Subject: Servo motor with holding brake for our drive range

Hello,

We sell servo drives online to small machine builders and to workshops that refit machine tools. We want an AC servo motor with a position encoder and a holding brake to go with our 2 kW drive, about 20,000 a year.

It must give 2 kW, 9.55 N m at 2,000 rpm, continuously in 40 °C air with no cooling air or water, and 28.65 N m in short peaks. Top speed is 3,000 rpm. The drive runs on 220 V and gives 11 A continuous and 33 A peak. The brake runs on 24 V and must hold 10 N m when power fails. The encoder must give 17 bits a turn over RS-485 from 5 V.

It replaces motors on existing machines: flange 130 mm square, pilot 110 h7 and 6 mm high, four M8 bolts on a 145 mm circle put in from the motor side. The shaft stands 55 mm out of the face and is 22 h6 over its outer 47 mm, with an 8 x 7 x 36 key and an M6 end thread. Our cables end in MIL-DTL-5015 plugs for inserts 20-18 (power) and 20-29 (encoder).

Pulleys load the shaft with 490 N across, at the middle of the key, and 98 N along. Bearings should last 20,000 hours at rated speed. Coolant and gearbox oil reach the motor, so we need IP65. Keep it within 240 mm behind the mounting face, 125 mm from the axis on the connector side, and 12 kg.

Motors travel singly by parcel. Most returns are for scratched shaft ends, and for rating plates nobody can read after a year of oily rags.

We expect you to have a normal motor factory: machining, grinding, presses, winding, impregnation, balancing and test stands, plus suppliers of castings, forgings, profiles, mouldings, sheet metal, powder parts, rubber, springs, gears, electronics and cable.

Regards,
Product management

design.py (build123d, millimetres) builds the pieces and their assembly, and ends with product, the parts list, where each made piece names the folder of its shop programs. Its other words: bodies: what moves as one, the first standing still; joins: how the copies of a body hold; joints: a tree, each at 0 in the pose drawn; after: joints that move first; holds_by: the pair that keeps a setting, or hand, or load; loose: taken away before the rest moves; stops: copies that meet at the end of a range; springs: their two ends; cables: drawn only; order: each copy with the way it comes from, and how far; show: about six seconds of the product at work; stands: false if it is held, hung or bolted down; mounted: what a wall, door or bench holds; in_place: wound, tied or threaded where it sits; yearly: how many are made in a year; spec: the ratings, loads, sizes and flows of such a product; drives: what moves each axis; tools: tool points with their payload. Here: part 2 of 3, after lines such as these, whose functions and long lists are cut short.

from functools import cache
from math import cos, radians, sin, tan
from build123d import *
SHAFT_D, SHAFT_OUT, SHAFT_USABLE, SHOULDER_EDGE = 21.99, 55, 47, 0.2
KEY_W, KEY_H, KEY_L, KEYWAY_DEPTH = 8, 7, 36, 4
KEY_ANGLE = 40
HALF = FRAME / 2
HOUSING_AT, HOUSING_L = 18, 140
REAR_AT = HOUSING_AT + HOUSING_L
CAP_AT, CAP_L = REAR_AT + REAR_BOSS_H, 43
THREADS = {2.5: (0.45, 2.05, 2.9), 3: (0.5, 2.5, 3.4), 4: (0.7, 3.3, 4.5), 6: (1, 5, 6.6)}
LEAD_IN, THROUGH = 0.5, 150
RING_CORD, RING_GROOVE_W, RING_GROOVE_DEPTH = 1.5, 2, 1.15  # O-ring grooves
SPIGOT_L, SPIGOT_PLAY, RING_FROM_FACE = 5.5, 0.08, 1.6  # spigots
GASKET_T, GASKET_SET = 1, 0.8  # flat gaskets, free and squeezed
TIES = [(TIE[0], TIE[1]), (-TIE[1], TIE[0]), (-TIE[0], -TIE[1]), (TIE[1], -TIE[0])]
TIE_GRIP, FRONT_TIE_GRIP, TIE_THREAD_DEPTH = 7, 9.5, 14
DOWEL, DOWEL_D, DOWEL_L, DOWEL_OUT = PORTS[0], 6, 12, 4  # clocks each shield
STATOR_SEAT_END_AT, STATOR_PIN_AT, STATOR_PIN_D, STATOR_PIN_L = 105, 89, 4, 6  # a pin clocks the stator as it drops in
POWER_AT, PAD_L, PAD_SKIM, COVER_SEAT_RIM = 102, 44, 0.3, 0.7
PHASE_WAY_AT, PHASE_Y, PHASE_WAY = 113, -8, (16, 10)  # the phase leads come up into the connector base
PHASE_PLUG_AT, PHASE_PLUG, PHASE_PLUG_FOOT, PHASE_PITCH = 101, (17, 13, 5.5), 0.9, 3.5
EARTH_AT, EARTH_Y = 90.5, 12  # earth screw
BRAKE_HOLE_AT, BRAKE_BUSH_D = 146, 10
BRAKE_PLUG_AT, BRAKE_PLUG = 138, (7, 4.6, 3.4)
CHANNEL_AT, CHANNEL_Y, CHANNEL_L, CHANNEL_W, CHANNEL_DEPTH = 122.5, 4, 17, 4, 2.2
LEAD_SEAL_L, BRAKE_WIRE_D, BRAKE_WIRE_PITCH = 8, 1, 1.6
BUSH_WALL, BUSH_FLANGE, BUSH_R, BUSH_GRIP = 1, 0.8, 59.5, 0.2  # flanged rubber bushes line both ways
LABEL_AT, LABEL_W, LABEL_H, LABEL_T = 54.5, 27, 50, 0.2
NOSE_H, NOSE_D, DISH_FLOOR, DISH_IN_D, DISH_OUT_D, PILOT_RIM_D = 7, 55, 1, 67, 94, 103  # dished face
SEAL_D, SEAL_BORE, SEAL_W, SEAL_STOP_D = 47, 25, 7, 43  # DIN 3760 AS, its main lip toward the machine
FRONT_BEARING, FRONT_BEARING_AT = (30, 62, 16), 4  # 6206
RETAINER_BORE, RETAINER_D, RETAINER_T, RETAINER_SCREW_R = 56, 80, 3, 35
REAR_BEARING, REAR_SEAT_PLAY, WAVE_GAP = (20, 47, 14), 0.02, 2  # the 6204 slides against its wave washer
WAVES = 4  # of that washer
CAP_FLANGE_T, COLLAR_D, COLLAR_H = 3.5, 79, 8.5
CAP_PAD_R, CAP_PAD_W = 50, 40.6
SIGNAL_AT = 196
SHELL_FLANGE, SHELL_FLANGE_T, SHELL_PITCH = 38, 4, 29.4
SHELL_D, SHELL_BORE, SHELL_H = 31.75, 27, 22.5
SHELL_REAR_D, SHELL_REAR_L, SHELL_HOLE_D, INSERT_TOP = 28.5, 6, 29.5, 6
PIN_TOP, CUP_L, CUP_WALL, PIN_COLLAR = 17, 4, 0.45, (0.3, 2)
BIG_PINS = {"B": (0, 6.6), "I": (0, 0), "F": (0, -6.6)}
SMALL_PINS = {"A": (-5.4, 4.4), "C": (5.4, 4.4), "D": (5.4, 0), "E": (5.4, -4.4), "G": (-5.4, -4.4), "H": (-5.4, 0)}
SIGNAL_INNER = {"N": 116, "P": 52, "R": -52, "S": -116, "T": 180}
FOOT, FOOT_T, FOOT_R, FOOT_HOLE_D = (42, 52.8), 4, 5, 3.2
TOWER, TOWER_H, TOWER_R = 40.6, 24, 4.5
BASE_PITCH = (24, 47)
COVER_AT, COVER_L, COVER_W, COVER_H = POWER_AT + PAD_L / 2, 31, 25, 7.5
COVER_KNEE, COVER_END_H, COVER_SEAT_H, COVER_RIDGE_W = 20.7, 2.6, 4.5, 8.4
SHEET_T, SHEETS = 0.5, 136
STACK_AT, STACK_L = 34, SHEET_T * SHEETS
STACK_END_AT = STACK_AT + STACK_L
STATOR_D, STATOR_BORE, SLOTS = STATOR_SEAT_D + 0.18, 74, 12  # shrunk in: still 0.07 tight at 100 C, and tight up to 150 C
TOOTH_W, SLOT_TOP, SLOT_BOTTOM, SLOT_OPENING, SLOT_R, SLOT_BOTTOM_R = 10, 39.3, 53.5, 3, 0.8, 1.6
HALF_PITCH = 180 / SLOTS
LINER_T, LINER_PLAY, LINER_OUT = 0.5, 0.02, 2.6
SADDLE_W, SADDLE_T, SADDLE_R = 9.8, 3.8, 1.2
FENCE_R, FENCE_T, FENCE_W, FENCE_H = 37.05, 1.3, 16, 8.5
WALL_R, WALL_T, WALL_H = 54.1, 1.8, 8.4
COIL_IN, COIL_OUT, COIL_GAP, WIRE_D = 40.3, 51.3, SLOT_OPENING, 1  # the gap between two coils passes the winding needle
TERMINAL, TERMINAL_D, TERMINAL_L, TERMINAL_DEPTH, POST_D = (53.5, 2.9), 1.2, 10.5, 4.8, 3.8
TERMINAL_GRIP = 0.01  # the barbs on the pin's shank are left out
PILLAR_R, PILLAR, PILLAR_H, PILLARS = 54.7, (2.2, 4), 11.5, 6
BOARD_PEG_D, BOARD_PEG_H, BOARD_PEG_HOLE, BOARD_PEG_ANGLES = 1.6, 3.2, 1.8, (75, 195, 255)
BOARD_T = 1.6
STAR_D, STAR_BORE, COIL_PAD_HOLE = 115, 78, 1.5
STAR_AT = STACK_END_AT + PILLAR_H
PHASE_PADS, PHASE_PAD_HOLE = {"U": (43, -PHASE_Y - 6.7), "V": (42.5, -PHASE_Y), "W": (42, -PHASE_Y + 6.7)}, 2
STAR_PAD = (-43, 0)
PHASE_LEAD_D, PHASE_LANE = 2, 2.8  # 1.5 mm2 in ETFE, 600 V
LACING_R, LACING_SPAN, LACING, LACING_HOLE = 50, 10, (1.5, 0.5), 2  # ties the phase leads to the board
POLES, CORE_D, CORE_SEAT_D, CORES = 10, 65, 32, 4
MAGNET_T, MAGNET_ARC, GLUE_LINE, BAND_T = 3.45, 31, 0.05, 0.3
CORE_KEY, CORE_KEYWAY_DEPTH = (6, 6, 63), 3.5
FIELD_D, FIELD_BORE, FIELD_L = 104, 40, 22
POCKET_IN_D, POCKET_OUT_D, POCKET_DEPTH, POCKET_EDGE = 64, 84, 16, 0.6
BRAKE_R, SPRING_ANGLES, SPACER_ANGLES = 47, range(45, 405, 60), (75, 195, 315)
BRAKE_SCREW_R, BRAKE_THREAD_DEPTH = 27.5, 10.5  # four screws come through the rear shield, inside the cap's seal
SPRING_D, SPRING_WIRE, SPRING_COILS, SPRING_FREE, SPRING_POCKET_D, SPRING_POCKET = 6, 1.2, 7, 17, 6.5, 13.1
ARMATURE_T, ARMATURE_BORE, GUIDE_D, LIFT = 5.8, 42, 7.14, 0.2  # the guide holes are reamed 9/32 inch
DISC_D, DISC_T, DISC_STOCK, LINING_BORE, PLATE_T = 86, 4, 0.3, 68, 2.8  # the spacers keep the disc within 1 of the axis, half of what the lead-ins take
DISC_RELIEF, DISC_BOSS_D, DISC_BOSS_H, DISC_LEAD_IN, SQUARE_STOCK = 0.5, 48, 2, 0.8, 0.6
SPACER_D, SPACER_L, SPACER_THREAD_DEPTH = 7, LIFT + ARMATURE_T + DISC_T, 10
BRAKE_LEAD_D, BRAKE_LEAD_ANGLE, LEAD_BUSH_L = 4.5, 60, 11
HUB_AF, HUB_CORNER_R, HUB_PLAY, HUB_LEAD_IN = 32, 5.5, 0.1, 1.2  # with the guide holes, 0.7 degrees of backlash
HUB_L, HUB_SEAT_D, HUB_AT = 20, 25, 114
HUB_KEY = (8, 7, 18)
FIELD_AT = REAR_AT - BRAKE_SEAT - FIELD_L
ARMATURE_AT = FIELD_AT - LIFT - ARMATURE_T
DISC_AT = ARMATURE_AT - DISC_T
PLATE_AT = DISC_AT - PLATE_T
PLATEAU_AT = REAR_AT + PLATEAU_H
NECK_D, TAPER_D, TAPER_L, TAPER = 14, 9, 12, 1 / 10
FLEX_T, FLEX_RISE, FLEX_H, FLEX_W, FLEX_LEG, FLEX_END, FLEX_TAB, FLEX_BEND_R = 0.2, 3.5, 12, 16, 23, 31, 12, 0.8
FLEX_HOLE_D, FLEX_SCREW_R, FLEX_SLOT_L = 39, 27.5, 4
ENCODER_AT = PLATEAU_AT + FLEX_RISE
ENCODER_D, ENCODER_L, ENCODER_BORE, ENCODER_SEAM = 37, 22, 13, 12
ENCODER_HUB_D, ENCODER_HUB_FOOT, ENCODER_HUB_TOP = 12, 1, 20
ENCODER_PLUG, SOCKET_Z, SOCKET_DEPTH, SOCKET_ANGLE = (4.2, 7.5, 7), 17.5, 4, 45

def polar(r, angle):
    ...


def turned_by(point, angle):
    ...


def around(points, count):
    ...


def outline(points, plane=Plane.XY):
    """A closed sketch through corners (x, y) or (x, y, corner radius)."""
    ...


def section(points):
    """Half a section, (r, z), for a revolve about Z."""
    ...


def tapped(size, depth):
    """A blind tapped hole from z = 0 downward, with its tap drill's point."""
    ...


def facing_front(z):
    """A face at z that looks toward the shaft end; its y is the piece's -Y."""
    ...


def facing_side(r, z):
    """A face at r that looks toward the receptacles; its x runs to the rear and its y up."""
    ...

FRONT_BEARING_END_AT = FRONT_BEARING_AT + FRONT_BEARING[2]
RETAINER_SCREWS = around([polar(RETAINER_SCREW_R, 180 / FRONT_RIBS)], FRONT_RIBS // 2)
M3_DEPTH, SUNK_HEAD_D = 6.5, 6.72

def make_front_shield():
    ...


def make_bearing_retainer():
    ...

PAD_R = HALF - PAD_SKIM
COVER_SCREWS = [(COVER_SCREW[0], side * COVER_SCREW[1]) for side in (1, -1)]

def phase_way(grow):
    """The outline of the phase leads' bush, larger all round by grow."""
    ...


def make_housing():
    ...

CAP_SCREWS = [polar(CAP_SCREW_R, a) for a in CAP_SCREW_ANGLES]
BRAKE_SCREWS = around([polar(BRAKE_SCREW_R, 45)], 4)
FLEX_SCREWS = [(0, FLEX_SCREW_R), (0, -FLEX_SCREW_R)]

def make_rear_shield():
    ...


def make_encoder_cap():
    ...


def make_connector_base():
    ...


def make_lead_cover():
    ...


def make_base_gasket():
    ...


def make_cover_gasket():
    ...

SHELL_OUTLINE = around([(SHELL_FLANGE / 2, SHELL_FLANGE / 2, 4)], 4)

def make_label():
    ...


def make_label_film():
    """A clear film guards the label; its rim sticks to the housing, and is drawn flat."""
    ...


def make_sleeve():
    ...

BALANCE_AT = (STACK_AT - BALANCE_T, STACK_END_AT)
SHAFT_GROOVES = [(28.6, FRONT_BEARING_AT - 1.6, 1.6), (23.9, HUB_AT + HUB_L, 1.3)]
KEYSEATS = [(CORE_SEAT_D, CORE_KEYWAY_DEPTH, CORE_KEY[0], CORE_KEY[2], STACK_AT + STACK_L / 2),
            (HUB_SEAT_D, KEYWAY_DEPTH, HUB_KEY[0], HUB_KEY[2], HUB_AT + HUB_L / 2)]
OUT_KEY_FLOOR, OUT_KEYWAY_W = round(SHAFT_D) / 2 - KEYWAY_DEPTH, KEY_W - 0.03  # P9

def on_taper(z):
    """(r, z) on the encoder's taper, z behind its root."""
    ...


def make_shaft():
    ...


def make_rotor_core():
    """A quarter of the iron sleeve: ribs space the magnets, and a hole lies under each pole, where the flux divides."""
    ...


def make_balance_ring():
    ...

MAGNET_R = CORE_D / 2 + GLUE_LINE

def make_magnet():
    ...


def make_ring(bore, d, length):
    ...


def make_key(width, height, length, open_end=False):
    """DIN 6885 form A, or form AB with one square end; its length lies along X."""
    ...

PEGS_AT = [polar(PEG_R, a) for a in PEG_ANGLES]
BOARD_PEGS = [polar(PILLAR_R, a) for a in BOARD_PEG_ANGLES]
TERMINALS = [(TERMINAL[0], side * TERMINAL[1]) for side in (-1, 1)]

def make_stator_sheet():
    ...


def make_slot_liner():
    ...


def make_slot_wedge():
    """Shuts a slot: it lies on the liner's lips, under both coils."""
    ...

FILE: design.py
def make_end_insulator():
    saddle = [(-SADDLE_W / 2, 0), (SADDLE_W / 2, 0), (SADDLE_W / 2, SADDLE_T, SADDLE_R), (-SADDLE_W / 2, SADDLE_T, SADDLE_R)]
    with BuildPart() as tooth:
        extrude(outline(saddle, Plane.YZ.offset(FENCE_R + 0.5)), WALL_R + 0.5 - FENCE_R, dir=(1, 0, 0))
        with BuildSketch():
            with Locations((FENCE_R + FENCE_T / 2, 0)):
                RectangleRounded(FENCE_T, FENCE_W, 0.5)
        extrude(amount=FENCE_H, taper=0.7)
        with BuildSketch():
            with Locations(*TERMINALS):
                Circle(POST_D / 2)
        extrude(amount=WALL_H, taper=0.7)
        with Locations(*[(x, y, WALL_H) for x, y in TERMINALS]):
            Hole((TERMINAL_D - TERMINAL_GRIP) / 2, TERMINAL_DEPTH)
    with BuildPart() as insulator:
        revolve(section([(WALL_R, 0), (WALL_R + WALL_T, 0), (WALL_R + WALL_T - 0.2, WALL_H), (WALL_R + 0.2, WALL_H)]), Axis.Z)
        with PolarLocations(0, SLOTS):
            add(tooth.part)
        with BuildSketch():
            with Locations(*PEGS_AT):
                Circle(WALL_T / 2 - 0.05)
        extrude(amount=-3, taper=2)
        with BuildSketch():
            with PolarLocations(PILLAR_R, PILLARS, HALF_PITCH):
                RectangleRounded(*PILLAR, 0.5)
        extrude(amount=PILLAR_H, taper=0.7)
        with BuildSketch(Plane.XY.offset(PILLAR_H)):
            with Locations(*BOARD_PEGS):
                Circle(BOARD_PEG_D / 2)
        extrude(amount=BOARD_PEG_H, taper=3)
    return insulator.part


def make_pin(d, length):
    r, edge = d / 2, min(LEAD_IN, d / 6)
    with BuildPart() as pin:
        revolve(section([(0, 0), (r - edge, 0), (r, edge), (r, length - edge), (r - edge, length), (0, length)]), Axis.Z)
    return pin.part


def make_coil():
    """The winding of one tooth, about X, with its two ends; z = 0 is the middle of the stack."""
    width, length = TOOTH_W + 2 * LINER_T + 0.2, STACK_L + 2 * SADDLE_T + 0.1
    with BuildPart() as coil:
        for r in (COIL_IN, COIL_OUT):
            build = r * tan(radians(HALF_PITCH)) - COIL_GAP / 2 - width / 2
            with BuildSketch(Plane.YZ.offset(r)):
                RectangleRounded(width + 2 * build, length + 2 * build, SADDLE_R + build)
        loft()
        fillet([e for f in coil.faces().filter_by(Axis.X) for e in f.edges()], WIRE_D)
        with BuildSketch(Plane.YZ.offset(COIL_IN)):
            RectangleRounded(width, length, SADDLE_R)
        extrude(amount=COIL_OUT - COIL_IN, mode=Mode.SUBTRACT)
        # Two turns round each terminal pin
        with BuildSketch(Plane.XY.offset(STACK_L / 2 + WALL_H)):
            with Locations(*TERMINALS):
                Circle(TERMINAL_D / 2 + WIRE_D)
                Rectangle(TERMINAL[0] - COIL_OUT + 2 * WIRE_D, WIRE_D, align=(Align.MAX, Align.CENTER))
                Circle(TERMINAL_D / 2 + 0.02, mode=Mode.SUBTRACT)
        extrude(amount=2 * WIRE_D)
    return coil.part


TOOTH_ANGLES = [2 * HALF_PITCH * (k + 1) for k in range(SLOTS)]
COIL_PADS = [[turned_by(p, a) for p in TERMINALS] for a in TOOTH_ANGLES]
LACING_HOLES = [(LACING_R, -PHASE_Y + side * LACING_SPAN / 2) for side in (-1, 1)]
STAR_HOLES = [*[(p, BOARD_PEG_HOLE) for p in BOARD_PEGS], *[(p, LACING_HOLE) for p in LACING_HOLES]]


def make_star_board():
    with BuildPart() as board:
        with BuildSketch():
            Circle(STAR_D / 2)
            Circle(STAR_BORE / 2, mode=Mode.SUBTRACT)
            with Locations(*[p for pair in COIL_PADS for p in pair]):
                Circle(COIL_PAD_HOLE / 2, mode=Mode.SUBTRACT)
            with Locations(*PHASE_PADS.values(), STAR_PAD):
                Circle(PHASE_PAD_HOLE / 2, mode=Mode.SUBTRACT)
            for centre, d in STAR_HOLES:
                with Locations(centre):
                    Circle(d / 2, mode=Mode.SUBTRACT)
        extrude(amount=BOARD_T)
    return board.part


def make_lacing():
    """A loop through the star board and over the three phase leads; z = 0 is the board's underside."""
    (width, thickness), high = LACING, BOARD_T + PHASE_LEAD_D + 0.1
    with BuildPart() as lacing:
        with BuildSketch(Plane.YZ):
            with Locations((0, high / 2)):
                RectangleRounded(LACING_SPAN + thickness, high + 2 * thickness, 2 * thickness)
                RectangleRounded(LACING_SPAN - thickness, high, thickness / 2, mode=Mode.SUBTRACT)
        extrude(amount=width / 2, both=True)
    return lacing.part


# ---------------------------------------------------------------- brake

SPRINGS_AT = [polar(BRAKE_R, a) for a in SPRING_ANGLES]
SPACERS_AT = [polar(BRAKE_R, a) for a in SPACER_ANGLES]
FIELD_SECTION = [(FIELD_BORE / 2, 0), (POCKET_IN_D / 2, 0), (POCKET_IN_D / 2, POCKET_DEPTH - POCKET_EDGE), (POCKET_IN_D / 2 + POCKET_EDGE, POCKET_DEPTH),
                 (POCKET_OUT_D / 2 - POCKET_EDGE, POCKET_DEPTH), (POCKET_OUT_D / 2, POCKET_DEPTH - POCKET_EDGE), (POCKET_OUT_D / 2, 0),
                 (FIELD_D / 2, 0), (FIELD_D / 2, FIELD_L), (FIELD_BORE / 2, FIELD_L)]
BRAKE_LEAD_WAY = Rot(Z=BRAKE_LEAD_ANGLE) * facing_side(POCKET_OUT_D / 2, BRAKE_HOLE_AT - FIELD_AT).location


def make_brake_field():
    spacer_thread, back_thread = tapped(4, SPACER_THREAD_DEPTH), tapped(4, BRAKE_THREAD_DEPTH)
    with BuildPart() as field:
        revolve(section(FIELD_SECTION), Axis.Z)
        with BuildSketch():
            with Locations(*SPRINGS_AT):
                Circle(SPRING_POCKET_D / 2)
        extrude(amount=SPRING_POCKET, mode=Mode.SUBTRACT)
        with Locations(*[(x, y, FIELD_L) for x, y in BRAKE_SCREWS]):
            add(back_thread, mode=Mode.SUBTRACT)
        with Locations(*[facing_front(0) * Pos(x, -y) for x, y in SPACERS_AT]):
            add(spacer_thread, mode=Mode.SUBTRACT)
        with BuildSketch(Plane(BRAKE_LEAD_WAY).offset(-1)):
            Circle(BRAKE_LEAD_D / 2)
        extrude(amount=15, mode=Mode.SUBTRACT)
    return field.part


def brake_ring(thickness, bore, hole_d):
    """A plate of the brake, with a hole at each spacer."""
    with BuildPart() as ring:
        with BuildSketch():
            Circle(FIELD_D / 2)
            Circle(bore / 2, mode=Mode.SUBTRACT)
            with Locations(*SPACERS_AT):
                Circle(hole_d / 2, mode=Mode.SUBTRACT)
        extrude(amount=thickness)
    return ring.part


def make_armature():
    return brake_ring(ARMATURE_T, ARMATURE_BORE, GUIDE_D)


def make_brake_plate():
    return brake_ring(PLATE_T, LINING_BORE, THREADS[4][2])


def hub_square(play):
    with BuildSketch() as square:
        RectangleRounded(HUB_AF + play, HUB_AF + play, HUB_CORNER_R + play / 2, rotation=45)
    return square.sketch


DISC_TOP = DISC_T + DISC_BOSS_H
DISC_RELIEF_CUT = [(0, -DISC_STOCK), (LINING_BORE / 2 + DISC_STOCK, -DISC_STOCK), (LINING_BORE / 2 - DISC_RELIEF, DISC_RELIEF), (0, DISC_RELIEF)]


@cache
def friction_disc_blank():
    """It rubs only outside the lining's bore; a boss lengthens its square, which is moulded small."""
    square, face, boss = hub_square(-2 * SQUARE_STOCK), DISC_T + DISC_STOCK, DISC_BOSS_D / 2
    with BuildPart() as blank:
        revolve(section([(0, -DISC_STOCK), (DISC_D / 2, -DISC_STOCK), (DISC_D / 2 - 0.1, face), (LINING_BORE / 2 - 1, face),
                         (LINING_BORE / 2 - 2, DISC_T - DISC_STOCK), (boss + 1, DISC_T - DISC_STOCK, 1), (boss, DISC_TOP), (0, DISC_TOP)]), Axis.Z)
        revolve(section(DISC_RELIEF_CUT), Axis.Z, mode=Mode.SUBTRACT)
        extrude(square, DISC_TOP, taper=-1, mode=Mode.SUBTRACT)
    return blank.part


def make_friction_disc():
    blank, square = friction_disc_blank(), hub_square(HUB_PLAY)
    with BuildPart() as disc:
        add(blank)
        split(bisect_by=Plane.XY)
        revolve(section([(LINING_BORE / 2 - 3, DISC_T), (DISC_D, DISC_T), (DISC_D, DISC_TOP), (LINING_BORE / 2 - 3, DISC_TOP)]), Axis.Z, mode=Mode.SUBTRACT)
        extrude(square, DISC_TOP, mode=Mode.SUBTRACT)
        extrude(Pos(Z=DISC_TOP - DISC_LEAD_IN) * square, DISC_LEAD_IN, taper=-45, mode=Mode.SUBTRACT)
    return disc.part


HUB_CONE_L = 2


def make_brake_hub():
    """Its lead-in, at z = 0, finds the friction disc."""
    square, tip = hub_square(0), hub_square(-2 * HUB_LEAD_IN)
    with BuildPart() as hub:
        loft([tip, Pos(Z=HUB_CONE_L) * hub_square(-0.3)], ruled=True)
        extrude(Pos(Z=HUB_CONE_L) * square, HUB_L - HUB_CONE_L)
        with BuildSketch():
            Circle(HUB_SEAT_D / 2 + 0.02)
            RectangleRounded(HUB_SEAT_D / 2 - KEYWAY_DEPTH + HUB_KEY[1] + 0.3, HUB_KEY[0] + 0.04, 0.25, align=(Align.MIN, Align.CENTER))
        extrude(amount=HUB_L, mode=Mode.SUBTRACT)
    return hub.part


def make_brake_spacer():
    return make_ring(THREADS[4][2] - 0.3, SPACER_D, SPACER_L)


def make_brake_spring():
    return make_ring(SPRING_D - 2 * SPRING_WIRE, SPRING_D, SPRING_POCKET + LIFT)


def make_brake_coil():
    inner, outer, length = POCKET_IN_D / 2 + 0.1, POCKET_OUT_D / 2 - 0.1, POCKET_DEPTH - 1
    with BuildPart() as coil:
        revolve(section([(inner, 0, 1), (outer, 0, 1), (outer, length, 1), (inner, length, 1)]), Axis.Z)
    return coil.part


# ---------------------------------------------------------------- encoder

SOCKET = Rot(Z=SOCKET_ANGLE) * facing_side(ENCODER_D / 2 - SOCKET_DEPTH, SOCKET_Z).location


def make_encoder_body():
    """The fixed part, which holds the preloaded bearings, the lamp with its lens, and the board with its socket."""
    r, bore = ENCODER_D / 2, ENCODER_BORE / 2
    with BuildPart() as body:
        revolve(section([(bore, 0), (r, 0, 0.3), (r, ENCODER_SEAM), (r - 0.3, ENCODER_SEAM), (r - 0.3, ENCODER_L, 1), (bore, ENCODER_L)]), Axis.Z)
        with BuildSketch(Plane(SOCKET)) as socket:
            Rectangle(ENCODER_PLUG[0] - 0.04, ENCODER_PLUG[1] - 0.04)
            chamfer(socket.vertices().group_by(Axis.X)[0], 0.6)
        extrude(amount=SOCKET_DEPTH, mode=Mode.SUBTRACT)
    return body.part


def make_encoder_hub():
    """The moving part, which carries the code disc; z = 0 is the root of the shaft's taper."""
    r, hole, floor = ENCODER_HUB_D / 2, THREADS[4][2] / 2, TAPER_L + 1
    with BuildPart() as hub:
        revolve(section([(on_taper(ENCODER_HUB_FOOT)[0] + 0.3, ENCODER_HUB_FOOT), (r, ENCODER_HUB_FOOT, 0.3), (r, ENCODER_HUB_TOP, 0.3),
                         (hole, ENCODER_HUB_TOP), (hole, floor), on_taper(floor), on_taper(ENCODER_HUB_FOOT + 0.3)]), Axis.Z)
    return hub.part


def leaf(tip, z):
    """One leaf of the flexure: from the ring down to z, and along there to tip."""
    inner, outer, leg = FLEX_BEND_R, FLEX_BEND_R + FLEX_T, FLEX_LEG + FLEX_T
    near, far = ([(FLEX_LEG, z, outer), (tip, z)], [(tip, z + FLEX_T), (leg, z + FLEX_T, inner)]) if tip > leg else \
                ([(FLEX_LEG, z + FLEX_T, inner), (tip, z + FLEX_T)], [(tip, z), (leg, z, outer)])
    with BuildPart() as strip:
        extrude(section([(FLEX_TAB, FLEX_H), (FLEX_LEG, FLEX_H, inner), *near, *far, (leg, FLEX_H + FLEX_T, outer), (FLEX_TAB, FLEX_H + FLEX_T)]), FLEX_W / 2, both=True)
    return strip.part


def make_flexure():
    """The encoder's own coupling: a ring with two pairs of leaves at right angles, one to the rear shield and one to the body,
    so that it gives in every direction and is stiff only in turning. Its feet lie along X, on z = 0."""
    foot, tab, edge = leaf(FLEX_END, 0), leaf(FLEX_TAB, FLEX_RISE - FLEX_T), FLEX_LEG - FLEX_BEND_R
    with BuildPart() as flexure:
        extrude(outline(around([(edge, -FLEX_W / 2 - 2), (edge, FLEX_W / 2 + 2)], 4), Plane.XY.offset(FLEX_H)), FLEX_T, dir=(0, 0, 1))
        with PolarLocations(0, 2):
            add(foot)
        with PolarLocations(0, 2, 90):
            add(tab)
        with Locations((0, 0, FLEX_H)):
            Cylinder(FLEX_HOLE_D / 2, 1, mode=Mode.SUBTRACT)
        with BuildSketch():
            with GridLocations(2 * FLEX_SCREW_R, 0, 2, 1):
                SlotCenterToCenter(FLEX_SLOT_L, THREADS[3][2], rotation=90)
        extrude(amount=FLEX_T, mode=Mode.SUBTRACT)
    return flexure.part


def make_encoder_plug():
    """Its nose lies on z = 0; two bevels key it."""
    with BuildPart() as plug:
        Box(*ENCODER_PLUG, align=(Align.CENTER, Align.CENTER, Align.MIN))
        chamfer(plug.edges().filter_by(Axis.Z).group_by(Axis.X)[0], 0.6)
    return plug.part


# ---------------------------------------------------------------- bought parts

SIGNAL_PINS = {**{name: polar(8.8, 150 - 30 * k) for k, name in enumerate("ABCDEFGHJKLM")}, **{name: polar(4.5, a) for name, a in SIGNAL_INNER.items()}}


def make_receptacle(contacts):
    """Shell and insert; z = 0 is the back of the flange. contacts: (diameter, places)."""
    r, bore = SHELL_D / 2, SHELL_BORE / 2
    with BuildPart() as shell:
        extrude(outline(SHELL_OUTLINE), SHELL_FLANGE_T, dir=(0, 0, 1))
        revolve(section([(0, -SHELL_REAR_L), (SHELL_REAR_D / 2, -SHELL_REAR_L), (SHELL_REAR_D / 2, 1), (r - 0.8, 1), (r - 0.8, SHELL_FLANGE_T + 2),
                         (r, SHELL_FLANGE_T + 2.8), (r, SHELL_H - 1), (r - 1, SHELL_H), (bore + 0.3, SHELL_H), (bore, SHELL_H - 0.3),
                         (bore, INSERT_TOP), (0, INSERT_TOP)]), Axis.Z)
        with Locations((-bore, 0, INSERT_TOP)):
            Box(2.6, 1.4, SHELL_H - INSERT_TOP - 1.5, align=(Align.CENTER, Align.CENTER, Align.MIN))
        with GridLocations(SHELL_PITCH, SHELL_PITCH, 2, 2):
            Hole(1.6, THROUGH)
        for d, places in contacts:
            with Locations(*places):
                Hole(d / 2, THROUGH)
                Cylinder(d / 2 + PIN_COLLAR[0], PIN_COLLAR[1], mode=Mode.SUBTRACT)
    return shell.part


def make_contact(d):
    """A pin with its solder cup and the collar that holds it in the insert, in its receptacle's coordinates."""
    r, back = d / 2, -SHELL_REAR_L
    with BuildPart() as pin:
        revolve(section([(0, back - CUP_L), (r + CUP_WALL, back - CUP_L), (r + CUP_WALL, back), (r, back), (r, PIN_TOP, r - 0.1), (0, PIN_TOP)]), Axis.Z)
        Cylinder(r + PIN_COLLAR[0], PIN_COLLAR[1])
    return pin.part


def make_cup_sleeve(d):
    """Shrunk over a phase's cup and onto its lead, in its receptacle's coordinates."""
    cup_r, lead_r, wall, back = d / 2 + CUP_WALL + 0.02, PHASE_LEAD_D / 2 + 0.15, 0.4, -SHELL_REAR_L
    inside = [(cup_r, back), (cup_r, back - CUP_L), (lead_r, back - CUP_L - 1)]
    with BuildPart() as sleeve:
        revolve(section(inside + [(r + wall, z) for r, z in reversed(inside)]), Axis.Z)
    return sleeve.part


def make_shell_gasket():
    with BuildPart() as gasket:
        extrude(outline(SHELL_OUTLINE), GASKET_T, dir=(0, 0, 1))
        Hole(SHELL_HOLE_D / 2, THROUGH)
        with GridLocations(SHELL_PITCH, SHELL_PITCH, 2, 2):
            Hole(1.6, THROUGH)
    return gasket.part


def make_bearing_ring(size, outer):
    bore, d, width = size
    parting = bore / 2 + 0.16 * (d - bore)
    if outer:
        points = [(parting + 0.25, 0), (d / 2, 0, 0.5), (d / 2, width, 0.5), (parting + 0.25, width)]
    else:
        points = [(bore / 2, 0, 0.5), (parting, 0), (parting, width), (bore / 2, width, 0.5)]
    with BuildPart() as ring:
        revolve(section(points), Axis.Z)
    return ring.part


def make_circlip(seat_d, width, thickness):
    """DIN 471, as it sits in its groove."""
    r = seat_d / 2
    with BuildPart() as clip:
        with BuildSketch():
            Circle(r + width)
            Circle(r, mode=Mode.SUBTRACT)
            with Locations(*[Rot(Z=a) * Pos(r + width / 2 + 1, 0) for a in (-180 / r, 180 / r)]):
                Circle(width / 2 + 0.6)
                Circle(1, mode=Mode.SUBTRACT)
            with Locations((r, 0)):
                Rectangle(4 * width, 1.2, mode=Mode.SUBTRACT)
        extrude(amount=thickness)
    return clip.part


def make_oil_seal():
    """Its back and dust lip lie on z = 0, its main lip at the open side; grease fills the room between the lips."""
    lip, rim = SEAL_BORE / 2 - 0.05, SEAL_D / 2
    with BuildPart() as seal:
        revolve(section([(lip, 0.2), (lip + 1, 0), (rim, 0, 0.8), (rim, SEAL_W, 0.4), (rim - 2, SEAL_W), (rim - 2, 2, 0.5), (lip + 3, 2, 0.5),
                         (lip + 3, SEAL_W - 1), (lip + 1, SEAL_W - 1), (lip, SEAL_W - 2.2), (lip + 1.2, 2), (lip + 1.2, 1.2), (lip, 0.6)]), Axis.Z)
    return seal.part


def make_wave_washer():
    """As pressed between the rear bearing and the floor of its seat."""
    thickness = 0.5
    swing = (WAVE_GAP - thickness) / 2 + 0.1
    with BuildPart() as washer:
        rims = [Edge.make_spline([(*polar(r, a), WAVE_GAP / 2 - thickness / 2 + swing * cos(radians(WAVES * a))) for a in range(0, 360, 9)],
                                 periodic=True, parameters=list(range(41))) for r in (19, 23)]
        add(Solid.extrude(Face.make_surface_from_curves(*rims), (0, 0, thickness)))
    return washer.part


def make_o_ring(bore):
    with BuildPart() as ring:
        Torus((bore + RING_CORD) / 2, RING_CORD / 2)
    return ring.part


def make_cap_screw(d, length):
    """ISO 4762."""
    head, key = {3: (5.5, 2.5), 4: (7, 3), 6: (10, 5)}[d]
    with BuildPart() as screw:
        revolve(section([(0, -length), (0.4 * d, -length), (d / 2, 0.1 * d - length), (d / 2, 0), (head / 2, 0), (head / 2, d, 0.1 * d), (0, d)]), Axis.Z)
        with BuildSketch(Plane.XY.offset(d)):
            RegularPolygon(key / 2, 6, major_radius=False)
        extrude(amount=-0.55 * d, mode=Mode.SUBTRACT)
    return screw.part


def make_pan_screw(d, length):
    """ISO 7045."""
    head, high = {2.5: (5, 2.1), 3: (5.6, 2.4), 4: (8, 3.1)}[d]
    with BuildPart() as screw:
        revolve(section([(0, -length), (0.4 * d, -length), (d / 2, 0.1 * d - length), (d / 2, 0), (head / 2, 0), (head / 2, high, 0.6 * high), (0, high)]), Axis.Z)
        with BuildSketch(Plane.XY.offset(high)):
            Rectangle(0.52 * head, 0.13 * head)
            Rectangle(0.13 * head, 0.52 * head)
        extrude(amount=-0.55 * high, mode=Mode.SUBTRACT)
    return screw.part


def make_button_screw(length):
    """ISO 7380, M4."""
    with BuildPart() as screw:
        revolve(section([(0, -length), (1.6, -length), (2, 0.4 - length), (2, 0), (3.8, 0), (3.8, 2.2, 1.8), (0, 2.2)]), Axis.Z)
        with BuildSketch(Plane.XY.offset(2.2)):
            RegularPolygon(2.5 / 2, 6, major_radius=False)
        extrude(amount=-1.5, mode=Mode.SUBTRACT)
    return screw.part


def make_sunk_screw(length):
    """ISO 10642, M3."""
    head = SUNK_HEAD_D / 2
    with BuildPart() as screw:
        revolve(section([(0, -length), (1.2, -length), (1.5, 0.3 - length), (1.5, 1.5 - head), (head, 0), (0, 0)]), Axis.Z)
        with BuildSketch():
            RegularPolygon(1, 6, major_radius=False)
        extrude(amount=-1.2, mode=Mode.SUBTRACT)
    return screw.part


def make_brake_plug():
    """Plug and socket, mated; they lie on z = 0."""
    with BuildPart() as plug:
        Box(*BRAKE_PLUG, align=(Align.CENTER, Align.CENTER, Align.MIN))
        chamfer(plug.faces().sort_by(Axis.Z)[-1].edges().filter_by(Axis.X), 0.6)
    return plug.part


def make_phase_plug():
    """Plug and socket, mated and latched; the socket's foot stands on z = 0, and the plug is the end at -X."""
    length, width, high = PHASE_PLUG
    with BuildPart() as plug:
        with Locations((0, 0, PHASE_PLUG_FOOT)):
            Box(length, width, high, align=(Align.CENTER, Align.CENTER, Align.MIN))
        chamfer(plug.faces().sort_by(Axis.Z)[-1].edges().filter_by(Axis.X), 1)
        Box(length / 2, width - 2, PHASE_PLUG_FOOT, align=(Align.CENTER, Align.CENTER, Align.MIN))
        with Locations(*[(-length / 4, side * width / 2, PHASE_PLUG_FOOT + high / 2) for side in (1, -1)]):
            Box(length / 3, 1.2, high / 2)
    return plug.part


def make_bush(shape):
    """A flanged bush, whose flange lies on z = 0; shape gives its outline, larger all round by an amount."""
    outside, flange, bore = shape(0), shape(BUSH_FLANGE), shape(-BUSH_WALL)
    with BuildPart() as bush:
        extrude(outside, BUSH_R - PAD_R)
        extrude(flange, BUSH_FLANGE)
        extrude(bore, PAD_R - BUSH_R, both=True, mode=Mode.SUBTRACT)
    return bush.part


def brake_way(grow):
    with BuildSketch() as hole:
        Circle(BRAKE_BUSH_D / 2 + grow)
    return hole.sketch


def make_lead_seal():
    """Fills the channel round the two brake leads, flush with the sealing face on z = 0."""
    with BuildPart() as seal:
        with BuildSketch(Plane.YZ):
            with Locations((0, -CHANNEL_DEPTH / 2)):
                Rectangle(CHANNEL_W, CHANNEL_DEPTH)
                with GridLocations(BRAKE_WIRE_PITCH, 0, 2, 1):
                    Circle(BRAKE_WIRE_D / 2, mode=Mode.SUBTRACT)
        extrude(amount=LEAD_SEAL_L / 2, both=True)
    return seal.part


LUG_T, LUG_BARREL = 0.8, (5, 10)


def make_earth_lug():
    with BuildPart() as lug:
        with BuildSketch():
            Circle(3.8)
            Rectangle(LUG_BARREL[1], 3, align=(Align.MIN, Align.CENTER))
            Circle(2.15, mode=Mode.SUBTRACT)
        extrude(amount=LUG_T)
        with BuildSketch(Plane.YZ.offset(LUG_BARREL[0])):
            with Locations((0, 1.8)):
                Circle(1.7)
        extrude(amount=LUG_BARREL[1] - LUG_BARREL[0])
    return lug.part


# ---------------------------------------------------------------- places

AXIS = Plane((0, 0, HALF), x_dir=(0, -1, 0), z_dir=(1, 0, 0)).location
FLIP = Rot(X=180)
M6_WASHER_T, M3_WASHER_T, EARTH_WASHER_T, SHELL_WASHER_T = 1.6, 1, 0.6, 0.4
BASE_R = PAD_R + GASKET_SET
POWER_R = BASE_R + TOWER_H + GASKET_SET
SIGNAL_R = CAP_PAD_R + GASKET_SET
COVER_R = PAD_R + GASKET_SET
SQUEEZE = (GASKET_T - GASKET_SET) / 2
RING_AT = RING_FROM_FACE + RING_GROOVE_W / 2
SHELL_SCREWS = around([(SHELL_PITCH / 2, SHELL_PITCH / 2)], 4)
BASE_SCREWS = around([(BASE_PITCH[0] / 2, side * BASE_PITCH[1] / 2) for side in (1, -1)], 2)


def at(station, point=(0, 0), turn=0):
    return AXIS * Pos(*point, station) * Rot(Z=turn)


def on_rotor(station, turn=0):
    return at(station, turn=KEY_ANGLE + turn)


def on_side(station, r, point=(0, 0)):
    return AXIS * facing_side(r, station).location * Pos(*point)


def in_keyseat(floor, middle):
    return on_rotor(0) * facing_side(floor, middle).location


if __name__ == "__main__":
    stator_sheet, rotor_core, magnet = make_stator_sheet(), make_rotor_core(), make_magnet()
    insulator, liner, coil, balance_ring = make_end_insulator(), make_slot_liner(), make_coil(), make_balance_ring()
    wedge, terminal, cup_sleeve = make_slot_wedge(), make_pin(TERMINAL_D, TERMINAL_L), make_cup_sleeve(2.4)
    spring, spacer, dowel, shell_gasket = make_brake_spring(), make_brake_spacer(), make_pin(DOWEL_D, DOWEL_L), make_shell_gasket()
    big_pin, small_pin, shell_washer = make_contact(2.4), make_contact(1.6), make_ring(3.2, 6, SHELL_WASHER_T)
    shield_screw, shield_washer = make_cap_screw(6, 20), make_ring(6.1, 9.9, M6_WASHER_T)
    m3_screw, m3_washer, shell_screw = make_cap_screw(3, 10), make_ring(3.1, 5.6, M3_WASHER_T), make_pan_screw(3, 10)
    brake_screw, plate_screw, cover_screw = make_cap_screw(4, 30), make_button_screw(20), make_pan_screw(2.5, 8)
    flexure_screw, retainer_screw = make_pan_screw(3, 5), make_sunk_screw(8)
    tie_seats = [at(HOUSING_AT - FRONT_TIE_GRIP, p) * FLIP for p in TIES] + [at(REAR_AT + TIE_GRIP, p) for p in TIES]
    m3_seats = [at(CAP_AT + CAP_FLANGE_T, p) for p in CAP_SCREWS] + [on_side(POWER_AT, BASE_R + FOOT_T, p) for p in BASE_SCREWS]
    shell_seats = [on_side(x, r + SHELL_FLANGE_T, p) for x, r in ((POWER_AT, POWER_R), (SIGNAL_AT, SIGNAL_R)) for p in SHELL_SCREWS]

    assembly = Compound(children=[
        at(0) * make_front_shield(),  # Front shield-1
        at(HOUSING_AT) * make_housing(),  # Housing-1
        at(REAR_AT) * make_rear_shield(),  # Rear shield-1
        at(CAP_AT) * make_encoder_cap(),  # Encoder cap-1
        on_side(POWER_AT, BASE_R) * make_connector_base(),  # Connector base-1
        on_side(POWER_AT, PAD_R - SQUEEZE) * make_base_gasket(),  # Base gasket-1
        on_side(COVER_AT, COVER_R) * make_lead_cover(),  # Lead cover-1
        on_side(COVER_AT, PAD_R - SQUEEZE) * make_cover_gasket(),  # Cover gasket-1
        on_side(PHASE_WAY_AT, PAD_R, (0, PHASE_Y)) * make_bush(phase_way),  # Phase bush-1
        on_side(PHASE_PLUG_AT, PAD_R, (0, PHASE_Y)) * make_phase_plug(),  # Phase plug-1
        on_side(BRAKE_HOLE_AT, PAD_R) * make_bush(brake_way),  # Brake bush-1
        on_side(BRAKE_PLUG_AT, COVER_R + SQUEEZE) * make_brake_plug(),  # Brake plug-1
        on_side(CHANNEL_AT, PAD_R, (0, CHANNEL_Y)) * make_lead_seal(),  # Lead seal-1
        on_side(LABEL_AT, HALF) * make_label(),  # Label-1
        on_side(LABEL_AT, HALF + LABEL_T) * make_label_film(),  # Label film-1
        at(HOUSING_AT - DOWEL_OUT, DOWEL) * dowel,  # Dowel-1
        at(REAR_AT + DOWEL_OUT - DOWEL_L, DOWEL) * dowel,  # Dowel-2
        on_side(STATOR_PIN_AT, PAD_R - STATOR_PIN_L) * make_pin(STATOR_PIN_D, STATOR_PIN_L),  # Stator pin-1
        at(HOUSING_AT + RING_AT) * make_o_ring(116),  # Front O-ring-1
        at(REAR_AT - RING_AT) * make_o_ring(118),  # Rear O-ring-1
        at(CAP_AT + RING_AT) * make_o_ring(63),  # Cap O-ring-1
        *[seat * shield_washer for seat in tie_seats],  # Shield washer
        *[seat * Pos(Z=M6_WASHER_T) * shield_screw for seat in tie_seats],  # Shield screw
        *[seat * m3_washer for seat in m3_seats],  # Small washer
        *[seat * Pos(Z=M3_WASHER_T) * m3_screw for seat in m3_seats],  # Small screw
        *[on_side(COVER_AT, COVER_R + COVER_SEAT_H, p) * cover_screw for p in COVER_SCREWS],  # Cover screw

        on_rotor(0) * make_shaft(),  # Shaft-1
        in_keyseat(OUT_KEY_FLOOR, KEY_L / 2 - SHAFT_OUT) * make_key(KEY_W, KEY_H, KEY_L, True),  # Output key-1
        on_rotor(SHAFT_USABLE - SHAFT_OUT) * FLIP * make_sleeve(),  # Sleeve-1
        in_keyseat(CORE_SEAT_D / 2 - CORE_KEYWAY_DEPTH, KEYSEATS[0][-1]) * make_key(*CORE_KEY),  # Core key-1

        *[on_rotor(station) * balance_ring for station in BALANCE_AT],  # Balance ring
        *[on_rotor(STACK_AT + k * STACK_L / CORES) * rotor_core for k in range(CORES)],  # Rotor core
        *[on_rotor(STACK_AT + row * STACK_L / 2, (k + 0.5) * 360 / POLES) * magnet for row in (0, 1) for k in range(POLES)],  # Magnet
        on_rotor(STACK_AT) * make_ring(2 * (MAGNET_R + MAGNET_T), 2 * (MAGNET_R + MAGNET_T + BAND_T), STACK_L),  # Rotor band-1
        at(SEAL_W - NOSE_H) * FLIP * make_oil_seal(),  # Oil seal-1
        at(FRONT_BEARING_AT) * make_bearing_ring(FRONT_BEARING, False),  # Front bearing inner-1
        at(FRONT_BEARING_AT) * make_bearing_ring(FRONT_BEARING, True),  # Front bearing outer-1
        on_rotor(FRONT_BEARING_AT - 1.5) * make_circlip(SHAFT_GROOVES[0][0], 3.5, 1.5),  # Shaft circlip-1
        at(FRONT_BEARING_END_AT) * make_bearing_retainer(),  # Bearing retainer-1
        *[at(FRONT_BEARING_END_AT + RETAINER_T, p) * retainer_screw for p in RETAINER_SCREWS],  # Retainer screw
        at(REAR_AT) * make_bearing_ring(REAR_BEARING, False),  # Rear bearing inner-1
        at(REAR_AT) * make_bearing_ring(REAR_BEARING, True),  # Rear bearing outer-1
        at(REAR_AT + REAR_BEARING[2]) * make_wave_washer(),  # Wave washer-1

        *[at(STACK_AT + k * SHEET_T) * stator_sheet for k in range(SHEETS)],  # Stator sheet
        at(STACK_AT) * FLIP * insulator,  # End insulator-1
        at(STACK_END_AT) * insulator,  # End insulator-2
        *[at(STACK_AT - LINER_OUT, turn=a - HALF_PITCH) * liner for a in TOOTH_ANGLES],  # Slot liner
        *[at(STACK_AT + STACK_L / 2, turn=a - HALF_PITCH) * facing_side(SLOT_TOP + LINER_PLAY + LINER_T, 0).location * wedge for a in TOOTH_ANGLES],  # Slot wedge
        *[at(STACK_AT + STACK_L / 2, turn=a) * coil for a in TOOTH_ANGLES],  # Coil
        *[at(STACK_END_AT + WALL_H - TERMINAL_DEPTH, p) * terminal for pair in COIL_PADS for p in pair],  # Terminal pin
        at(STAR_AT) * make_star_board(),  # Star board-1
        at(STAR_AT, (LACING_R, -PHASE_Y)) * make_lacing(),  # Lacing-1

        at(FIELD_AT) * make_brake_field(),  # Brake field-1
        at(FIELD_AT + 1) * make_brake_coil(),  # Brake coil-1
        at(FIELD_AT) * BRAKE_LEAD_WAY * make_ring(3.3, BRAKE_LEAD_D, LEAD_BUSH_L),  # Lead bush-1
        *[at(FIELD_AT - LIFT, p) * spring for p in SPRINGS_AT],  # Brake spring
        at(ARMATURE_AT) * make_armature(),  # Armature-1
        on_rotor(ARMATURE_AT) * FLIP * make_friction_disc(),  # Friction disc-1
        at(PLATE_AT) * make_brake_plate(),  # Brake plate-1
        *[at(DISC_AT, p) * spacer for p in SPACERS_AT],  # Brake spacer
        *[at(PLATE_AT, p) * FLIP * plate_screw for p in SPACERS_AT],  # Plate screw
        *[at(PLATEAU_AT, p) * brake_screw for p in BRAKE_SCREWS],  # Brake screw
        on_rotor(HUB_AT + HUB_L) * FLIP * make_brake_hub(),  # Brake hub-1
        in_keyseat(HUB_SEAT_D / 2 - KEYWAY_DEPTH, KEYSEATS[1][-1]) * make_key(*HUB_KEY),  # Hub key-1
        on_rotor(HUB_AT + HUB_L) * make_circlip(SHAFT_GROOVES[1][0], 3, 1.2),  # Hub circlip-1

        at(ENCODER_AT) * make_encoder_body(),  # Encoder body-1
        on_rotor(PLATEAU_AT) * make_encoder_hub(),  # Encoder hub-1
        on_rotor(PLATEAU_AT + ENCODER_HUB_TOP) * make_cap_screw(4, 16),  # Hub screw-1
        at(ENCODER_AT) * SOCKET * make_encoder_plug(),  # Encoder plug-1
        at(PLATEAU_AT, turn=90) * make_flexure(),  # Flexure-1
        *[at(PLATEAU_AT + FLEX_T, p) * flexure_screw for p in FLEX_SCREWS],  # Flexure screw

        on_side(POWER_AT, POWER_R) * make_receptacle([(2.4, BIG_PINS.values()), (1.6, SMALL_PINS.values())]),  # Power receptacle-1
        *[on_side(POWER_AT, POWER_R, p) * big_pin for p in BIG_PINS.values()],  # Phase pin
        *[on_side(POWER_AT, POWER_R, p) * cup_sleeve for p in BIG_PINS.values()],  # Cup sleeve
        *[on_side(POWER_AT, POWER_R, p) * small_pin for p in SMALL_PINS.values()],  # Auxiliary pin
        on_side(SIGNAL_AT, SIGNAL_R) * make_receptacle([(1.6, SIGNAL_PINS.values())]),  # Encoder receptacle-1
        *[on_side(SIGNAL_AT, SIGNAL_R, p) * small_pin for p in SIGNAL_PINS.values()],  # Signal pin
        on_side(POWER_AT, POWER_R - GASKET_T + SQUEEZE) * shell_gasket,  # Receptacle gasket-1
        on_side(SIGNAL_AT, SIGNAL_R - GASKET_T + SQUEEZE) * shell_gasket,  # Receptacle gasket-2
        *[seat * shell_washer for seat in shell_seats],  # Receptacle washer
        *[seat * Pos(Z=SHELL_WASHER_T) * shell_screw for seat in shell_seats],  # Receptacle screw
        on_side(EARTH_AT, PAD_R, (0, EARTH_Y)) * make_earth_lug(),  # Earth lug-1
        on_side(EARTH_AT, PAD_R + LUG_T, (0, EARTH_Y)) * make_ring(4.3, 8, EARTH_WASHER_T),  # Earth washer-1
        on_side(EARTH_AT, PAD_R + LUG_T + EARTH_WASHER_T, (0, EARTH_Y)) * make_pan_screw(4, 6),  # Earth screw-1
    ])


def copies(name, count, first=1):
    return [f"{name}-{k}" for k in range(first, first + count)]


def spot(place, z=0, point=(0, 0)):
    return list((place * Pos(*point, z)).position)


def way(r=0, down=0, rear=0):
    """A direction, by its shares toward the receptacles, downward and to the rear."""
    return [rear, -r, -down]


def wire(d, finish, *stops):
    return {"d": d, "finish": finish, "through": [["frame", point, direction] for point, direction in stops]}


def cup(station, r, pin):
    return spot(on_side(station, r, pin), -SHELL_REAR_L - CUP_L), way(r=1)


def side_stop(station, radius, up, **direction):
    return spot(on_side(station, radius, (0, up))), way(**direction)


def round_stop(station, r, angle, sense):
    return spot(at(station, polar(r, angle))), way(*polar(sense, angle + 90))


# The receptacle's six leads are soldered on the bench, and are 60 to 95 long, so that the base lies beside its seat while they are joined.
# Their slack, as it lies in the base: to the rear, upward and outward from the middle of the seat
SLACK = {"F": [(-15.5, 2, 8.5), (-6, 12, 11), (5.5, 15, 9.5), (13.5, 8.5, 7), (15, -2, 6), (8, -9.5, 7.5)],
         "I": [(-15.5, -4, 7.5), (-11, 6.5, 15), (0, 14, 17), (12, 13.5, 12.5), (15, 3.5, 8.5), (6.5, -2.5, 8)],
         "B": [(-15.5, -6, 3.5), (-11.5, 5.5, 5), (-0.5, 13, 7.5), (12.5, 14.5, 5.5), (14.5, 4, 1.5), (3.5, 0.5, 5.5)],
         "E": [(7.5, 10.5, 1.5), (13.5, 4, 3.5), (11, -5, 7.5), (3.5, -12.5, 12.5), (-8, -15, 14), (-15, -8.5, 11), (-10, -1.5, 8), (0.5, -4, 9)],
         "G": [(11, 6, 1.5), (5, 7.5, 2), (-2, 6.5, 2), (-7.5, 5, 6), (-11, 3.5, 13), (-15.5, -2.5, 14.5), (-12, -6.5, 10), (-6.5, -6, 10.5)],
         "H": [(11, 4, 1), (2.5, 3, 1), (-5.5, 1.5, 1.5), (-12, 3.5, 7), (-9, 5, 15.5), (-8, -4, 18.5), (-11.5, -11, 12.5), (-7.5, -5, 7.5)]}


def pigtail(start, pin):
    """The stops from start, through the slack, to a cup of the power receptacle."""
    end = cup(POWER_AT, POWER_R, {**BIG_PINS, **SMALL_PINS}[pin])
    points = [start[0], *[spot(on_side(POWER_AT + x, PAD_R + out, (0, up))) for x, up, out in SLACK[pin]], end[0]]
    return [start, *[(b, list((Vector(c) - Vector(a)).normalized())) for a, b, c in zip(points, points[1:], points[2:])], end]


def phase_leads(phase, side, pin, finish):
    """One phase: from the star board, under the lacing, to the socket, and from the plug to the receptacle."""
    level, lane, pole = STAR_AT + BOARD_T + PHASE_LEAD_D / 2 + 0.1, PHASE_Y + side * PHASE_LANE, PHASE_Y + side * PHASE_PITCH
    middle, half = PAD_R + PHASE_PLUG_FOOT + PHASE_PLUG[2] / 2, PHASE_PLUG[0] / 2
    return [wire(PHASE_LEAD_D, finish, (spot(at(level, PHASE_PADS[phase])), way(r=1, down=1.6 * side)), side_stop(level, LACING_R, lane, r=1),
                 side_stop(level - 0.2, middle - 3.5 * PHASE_LEAD_D, lane, r=1), side_stop(PHASE_PLUG_AT + half, middle, pole, rear=-1)),
            wire(PHASE_LEAD_D, finish, *pigtail(side_stop(PHASE_PLUG_AT - half, middle, pole, rear=-1), pin))]


def earth_lead():
    return wire(PHASE_LEAD_D, "#8fb522 plastic", *pigtail(side_stop(EARTH_AT + LUG_BARREL[1], PAD_R + 1.8, EARTH_Y, rear=1), "E"))


def brake_leads(side, pin, finish):
    """One pole: from the coil round the field and up to the socket, and from the plug through the sealed channel to the receptacle."""
    up, bend, half, level = side * 0.6, 3.7, BRAKE_PLUG[0] / 2, COVER_R + SQUEEZE + BRAKE_PLUG[2] / 2
    mouth, lane, bed = POCKET_OUT_D / 2 + LEAD_BUSH_L, CHANNEL_Y + side * BRAKE_WIRE_PITCH / 2, PAD_R - CHANNEL_DEPTH / 2
    in_bush = [(spot(at(FIELD_AT) * BRAKE_LEAD_WAY, z, (0, up)), way(*polar(1, BRAKE_LEAD_ANGLE))) for z in (-0.1, LEAD_BUSH_L)]
    round_field = [round_stop(BRAKE_HOLE_AT, mouth + bend - up, angle, -1) for angle in (BRAKE_LEAD_ANGLE - 4, BRAKE_LEAD_ANGLE / 2, 4)]
    return [wire(BRAKE_WIRE_D, finish, *in_bush, *round_field, side_stop(BRAKE_HOLE_AT, mouth + 2 * bend, up, r=1),
                 side_stop(BRAKE_HOLE_AT, level - bend, up, r=1), side_stop(BRAKE_PLUG_AT + half, level, up, rear=-1)),
            wire(BRAKE_WIRE_D, finish, side_stop(BRAKE_PLUG_AT - half, level, up, rear=-1),
                 side_stop(BRAKE_PLUG_AT - half - 4, PAD_R + 1.2, lane - 1.5, rear=-1, down=-0.9, r=-0.9),
                 side_stop(CHANNEL_AT + LEAD_SEAL_L / 2, bed, lane, rear=-1), *pigtail(side_stop(CHANNEL_AT - LEAD_SEAL_L / 2, bed, lane, rear=-1), pin))]


def encoder_lead(pole, pin, finish):
    """From the plug once round the encoder, a loop that lets the cap lie beside the motor, to the receptacle."""
    station, pitch = ENCODER_AT + SOCKET_Z, 1.25
    start = spot(at(ENCODER_AT) * SOCKET, ENCODER_PLUG[2], (0, pitch * (pole - 3))), way(*polar(1, SOCKET_ANGLE))
    loop = [round_stop(station, ENCODER_D / 2 + 5.5 + pitch * pole, angle, 1) for angle in range(SOCKET_ANGLE + 15, 360, 45)]
    return wire(0.9, finish, start, *loop, cup(SIGNAL_AT, SIGNAL_R, SIGNAL_PINS[pin]))


def put(names, direction, travel):
    return {"put": names if isinstance(names, list) else [names], "from": direction, "travel": travel}


def stack(names):
    return [{"put": names[:1]}] + [put(name, REAR, 10) for name in names[1:]]


def with_washers(screws, washers, direction, travel):
    """Screws go in with their captive lock washers."""
    steps = []
    for screw, washer in zip(screws, washers):
        steps += [{"group": screw + " set", "steps": [{"put": [screw]}, put(washer, [-v for v in direction], 25)]}, put(f"@{screw} set", direction, travel)]
    return steps


def made(folder, material, finish, **more):
    return {"folder": folder, "material": material, "finish": finish, **more}


def bought(name, material, finish, grams, **more):
    return {"bought": name, "material": material, "finish": finish, "grams": grams, **more}


def screw(name, finish="blackened steel"):
    return {"bought": name, "finish": finish}


SLEEVE_OFF = 60
FRONT, REAR, SIDE, KEYWARD = way(rear=-1), way(rear=1), way(r=1), way(*polar(1, KEY_ANGLE))
STATOR_SHEETS, ROTOR_CORES, MAGNETS = copies("Stator sheet", SHEETS), copies("Rotor core", CORES), copies("Magnet", 2 * POLES)
COILS, LINERS, SPRINGS = copies("Coil", SLOTS), copies("Slot liner", SLOTS), copies("Brake spring", len(SPRINGS_AT))
WEDGES, TERMINAL_PINS, BUSHES = copies("Slot wedge", SLOTS), copies("Terminal pin", 2 * SLOTS), ["Phase bush-1", "Brake bush-1"]
CUP_SLEEVES, ENCODER_UNIT = copies("Cup sleeve", len(BIG_PINS)), ["Encoder body-1", "Encoder hub-1", "Flexure-1"]
POWER_UNIT = ["Power receptacle-1", *copies("Phase pin", len(BIG_PINS)), *copies("Auxiliary pin", len(SMALL_PINS))]
SIGNAL_UNIT = ["Encoder receptacle-1", *copies("Signal pin", len(SIGNAL_PINS))]
POWER_RECEPTACLE, SIGNAL_RECEPTACLE = "receptacle MS3102A20-18P, 9 pins, 500 V 23 A", "receptacle MS3102A20-29P, 17 pins"
ENCODER = "hollow-shaft optical encoder, size 37, 17 bits, RS-485, 5 V 0.1 A, taper 9 mm 1:10, with stator coupling"
BLACK_PAINT = "#161618 paint"

product = {
    "name": "AC servo motor, 130 frame, 2 kW, with brake",
    "yearly": 20000,
    "pieces": {
        "Front shield": made("front_shield", "aluminium A356", BLACK_PAINT),
        "Housing": made("housing", "aluminium 6063-T6", BLACK_PAINT),
        "Rear shield": made("rear_shield", "aluminium A380", BLACK_PAINT),
        "Encoder cap": made("encoder_cap", "aluminium A380", BLACK_PAINT),
        "Connector base": made("connector_base", "aluminium A380", BLACK_PAINT),
        "Lead cover": made("lead_cover", "PBT-GF30 V0", "#2c2d31 plastic"),
        "Base gasket": made("base_gasket", "rubber NBR", "black rubber"),
        "Cover gasket": made("cover_gasket", "rubber NBR", "black rubber"),
        "Label": made("label", "PET", "#b4b6b8 plastic"),
        "Label film": made("label_film", "PET", "clear"),
        "Sleeve": made("sleeve", "LDPE", "#1488cc plastic", flexible=True),
        "Bearing retainer": made("bearing_retainer", "steel DC01", "zinc steel"),
        "Shaft": made("shaft", "steel C45", "steel"),
        "Rotor core": made("rotor_core", "sintered steel", "steel"),  # soft-magnetic iron, as is the brake field
        "Stator sheet": made("stator_sheet", "electrical steel M400-50A", "steel"),
        "Balance ring": made("balance_ring", "aluminium 5052-H32", "aluminium"),
        "End insulator": made("end_insulator", "PBT-GF30 V0", "black plastic"),
        "Slot liner": made("slot_liner", "PET", "#efe9d4 plastic"),
        "Slot wedge": made("slot_wedge", "PET", "#efe9d4 plastic"),
        "Star board": made("star_board", "FR4", "green plastic"),
        "Brake field": made("brake_field", "sintered steel", "blackened steel"),
        "Armature": made("armature", "mild steel S235", "steel"),
        "Brake plate": made("brake_plate", "mild steel S235", "steel"),
        "Friction disc": made("friction_disc", "bakelite", "#6b5136 plastic"),  # a phenolic friction compound, 0.30 or more at rest
        "Brake hub": made("brake_hub", "sintered steel", "steel"),
        "Brake spacer": made("brake_spacer", "free-cutting steel 11SMnPb30", "steel"),
        "Brake spring": made("brake_spring", "spring steel", "steel"),
        "Encoder body": bought(ENCODER, "aluminium 6061-T6", "aluminium", 45),
        "Encoder hub": bought(ENCODER, "stainless steel 303", "stainless steel", 11),
        "Flexure": bought(ENCODER, "stainless spring steel 301", "stainless steel", 2.7),
        "Coil": bought("enamelled copper wire 1.0 mm, 46 turns wound on the stator tooth", "copper", "copper", 60),
        "Terminal pin": bought("tinned brass press-in solder pin 1.2 x 10.5, barbed", "brass C260", "tin", 0.1),
        "Lacing": bought("polyester lacing tape 1.5 x 0.5", "PET", "white plastic", 0.1),
        "Brake coil": bought("enamelled copper wire 0.375 mm, 830 turns, brake coil 24 V 19 W", "copper", "copper", 190),  # baked and taped; the tape is left out
        "Magnet": bought("arc magnet NdFeB N42SH, 3.45 x 19 x 34", "steel", "nickel", 17),
        "Rotor band": bought("glass-fibre banding tape 0.3 mm", "PA6-GF30", "#b9a66b plastic", 9),
        "Output key": bought("parallel key DIN 6885 AB 8x7x36", "steel C45", "steel", 15),
        "Core key": bought("parallel key DIN 6885 A 6x6x63", "steel C45", "steel", 17),
        "Hub key": bought("parallel key DIN 6885 A 8x7x18", "steel C45", "steel", 7),
        "Front bearing inner": bought("ball bearing 6206-2RS 30x62x16", "bearing steel 100Cr6", "steel", 70),
        "Front bearing outer": bought("ball bearing 6206-2RS 30x62x16", "bearing steel 100Cr6", "steel", 130),
        "Rear bearing inner": bought("ball bearing 6204-2RS 20x47x14", "bearing steel 100Cr6", "steel", 36),
        "Rear bearing outer": bought("ball bearing 6204-2RS 20x47x14", "bearing steel 100Cr6", "steel", 74),
        "Shaft circlip": bought("circlip DIN 471 30x1.5", "spring steel", "blackened steel", 3.3, flexible=True),
        "Hub circlip": bought("circlip DIN 471 25x1.2", "spring steel", "blackened steel", 1.9, flexible=True),
        "Wave washer": bought(f"wave spring washer 38x46x0.5 for bearing 6204, {WAVES} waves, 150 N at {WAVE_GAP} high", "spring steel", "blackened steel", 2, flexible=True),
        "Oil seal": bought("double-lip shaft seal DIN 3760 AS 25x47x7 NBR, greased", "rubber NBR", "black rubber", 13),
        "Front O-ring": {"bought": "ORING 116x1.5"},
        "Rear O-ring": {"bought": "ORING 118x1.5"},
        "Cap O-ring": {"bought": "ORING 63x1.5"},
        "Dowel": {"bought": "ISO2338 6x12"},
        "Stator pin": {"bought": "ISO2338 4x6"},
        "Power receptacle": bought(POWER_RECEPTACLE, "PA6-GF30", "#202224 paint", 40),
        "Phase pin": bought(POWER_RECEPTACLE, "brass C360", "silver", 1.2),
        "Auxiliary pin": bought(POWER_RECEPTACLE, "brass C360", "silver", 0.5),
        "Encoder receptacle": bought(SIGNAL_RECEPTACLE, "PA6-GF30", "#202224 paint", 40),
        "Signal pin": bought(SIGNAL_RECEPTACLE, "brass C360", "silver", 0.5),
        "Receptacle gasket": bought("flange gasket for MS3102 shell size 20, 1 mm", "rubber NBR", "black rubber", 0.9),
        "Receptacle washer": bought("toothed lock washer DIN 6798 A M3", "spring steel", "blackened steel", 0.05),
        "Cup sleeve": bought("adhesive-lined heat-shrink sleeve 4.8 to 1.6, 5 long, 600 V", "TPE", "black plastic", 0.03),
        "Lead bush": bought("silicone sleeving 3.3 x 4.5, 11 long", "silicone", "black rubber", 0.1),
        "Phase bush": bought("flanged oval rubber cable bush 16 x 10", "rubber NBR", "black rubber", 0.3),
        "Brake bush": bought("flanged rubber cable bush 8 x 10", "rubber NBR", "black rubber", 0.2),
        "Lead seal": bought("neutral-curing silicone sealant", "silicone", "black rubber", 0.1),
        # Plug and socket are drawn mated
        "Phase plug": bought("keyed, latching crimp plug and socket, 3 poles, pitch 3.5, 500 V 20 A, 40 A peak", "PBT-GF30 V0", "white plastic", 2),
        "Brake plug": bought("keyed wire-to-wire plug and socket, 2 poles, pitch 1.25, 1 A", "PA6", "white plastic", 0.2),
        "Encoder plug": bought("keyed, latching crimp plug, 5 poles, pitch 1.25", "PBT-GF30 V0", "white plastic", 0.2),
        "Earth washer": bought("toothed lock washer DIN 6798 A M4", "spring steel", "zinc steel", 0.1),
        "Earth lug": bought("ring terminal M4 for 1.5 mm2", "copper", "tin", 0.7),
        "Shield washer": bought("spring washer DIN 7980 M6", "spring steel", "blackened steel", 0.6),
        "Small washer": bought("spring washer DIN 7980 M3", "spring steel", "blackened steel", 0.1),
        # Screws that have no lock washer carry a locking patch to DIN 267-27, which their names leave out
        "Shield screw": screw("ISO4762 M6x20"),
        "Small screw": screw("ISO4762 M3x10"),
        "Cover screw": screw("ISO7045 M2.5x8"),
        "Receptacle screw": screw("ISO7045 M3x10"),
        "Retainer screw": screw("ISO10642 M3x8"),
        "Plate screw": screw("ISO7380 M4x20"),
        "Brake screw": screw("ISO4762 M4x30"),
        "Hub screw": screw("ISO4762 M4x16"),
        "Flexure screw": screw("ISO7045 M3x5", "zinc steel"),
        "Earth screw": screw("ISO7045 M4x6", "zinc steel"),
    },
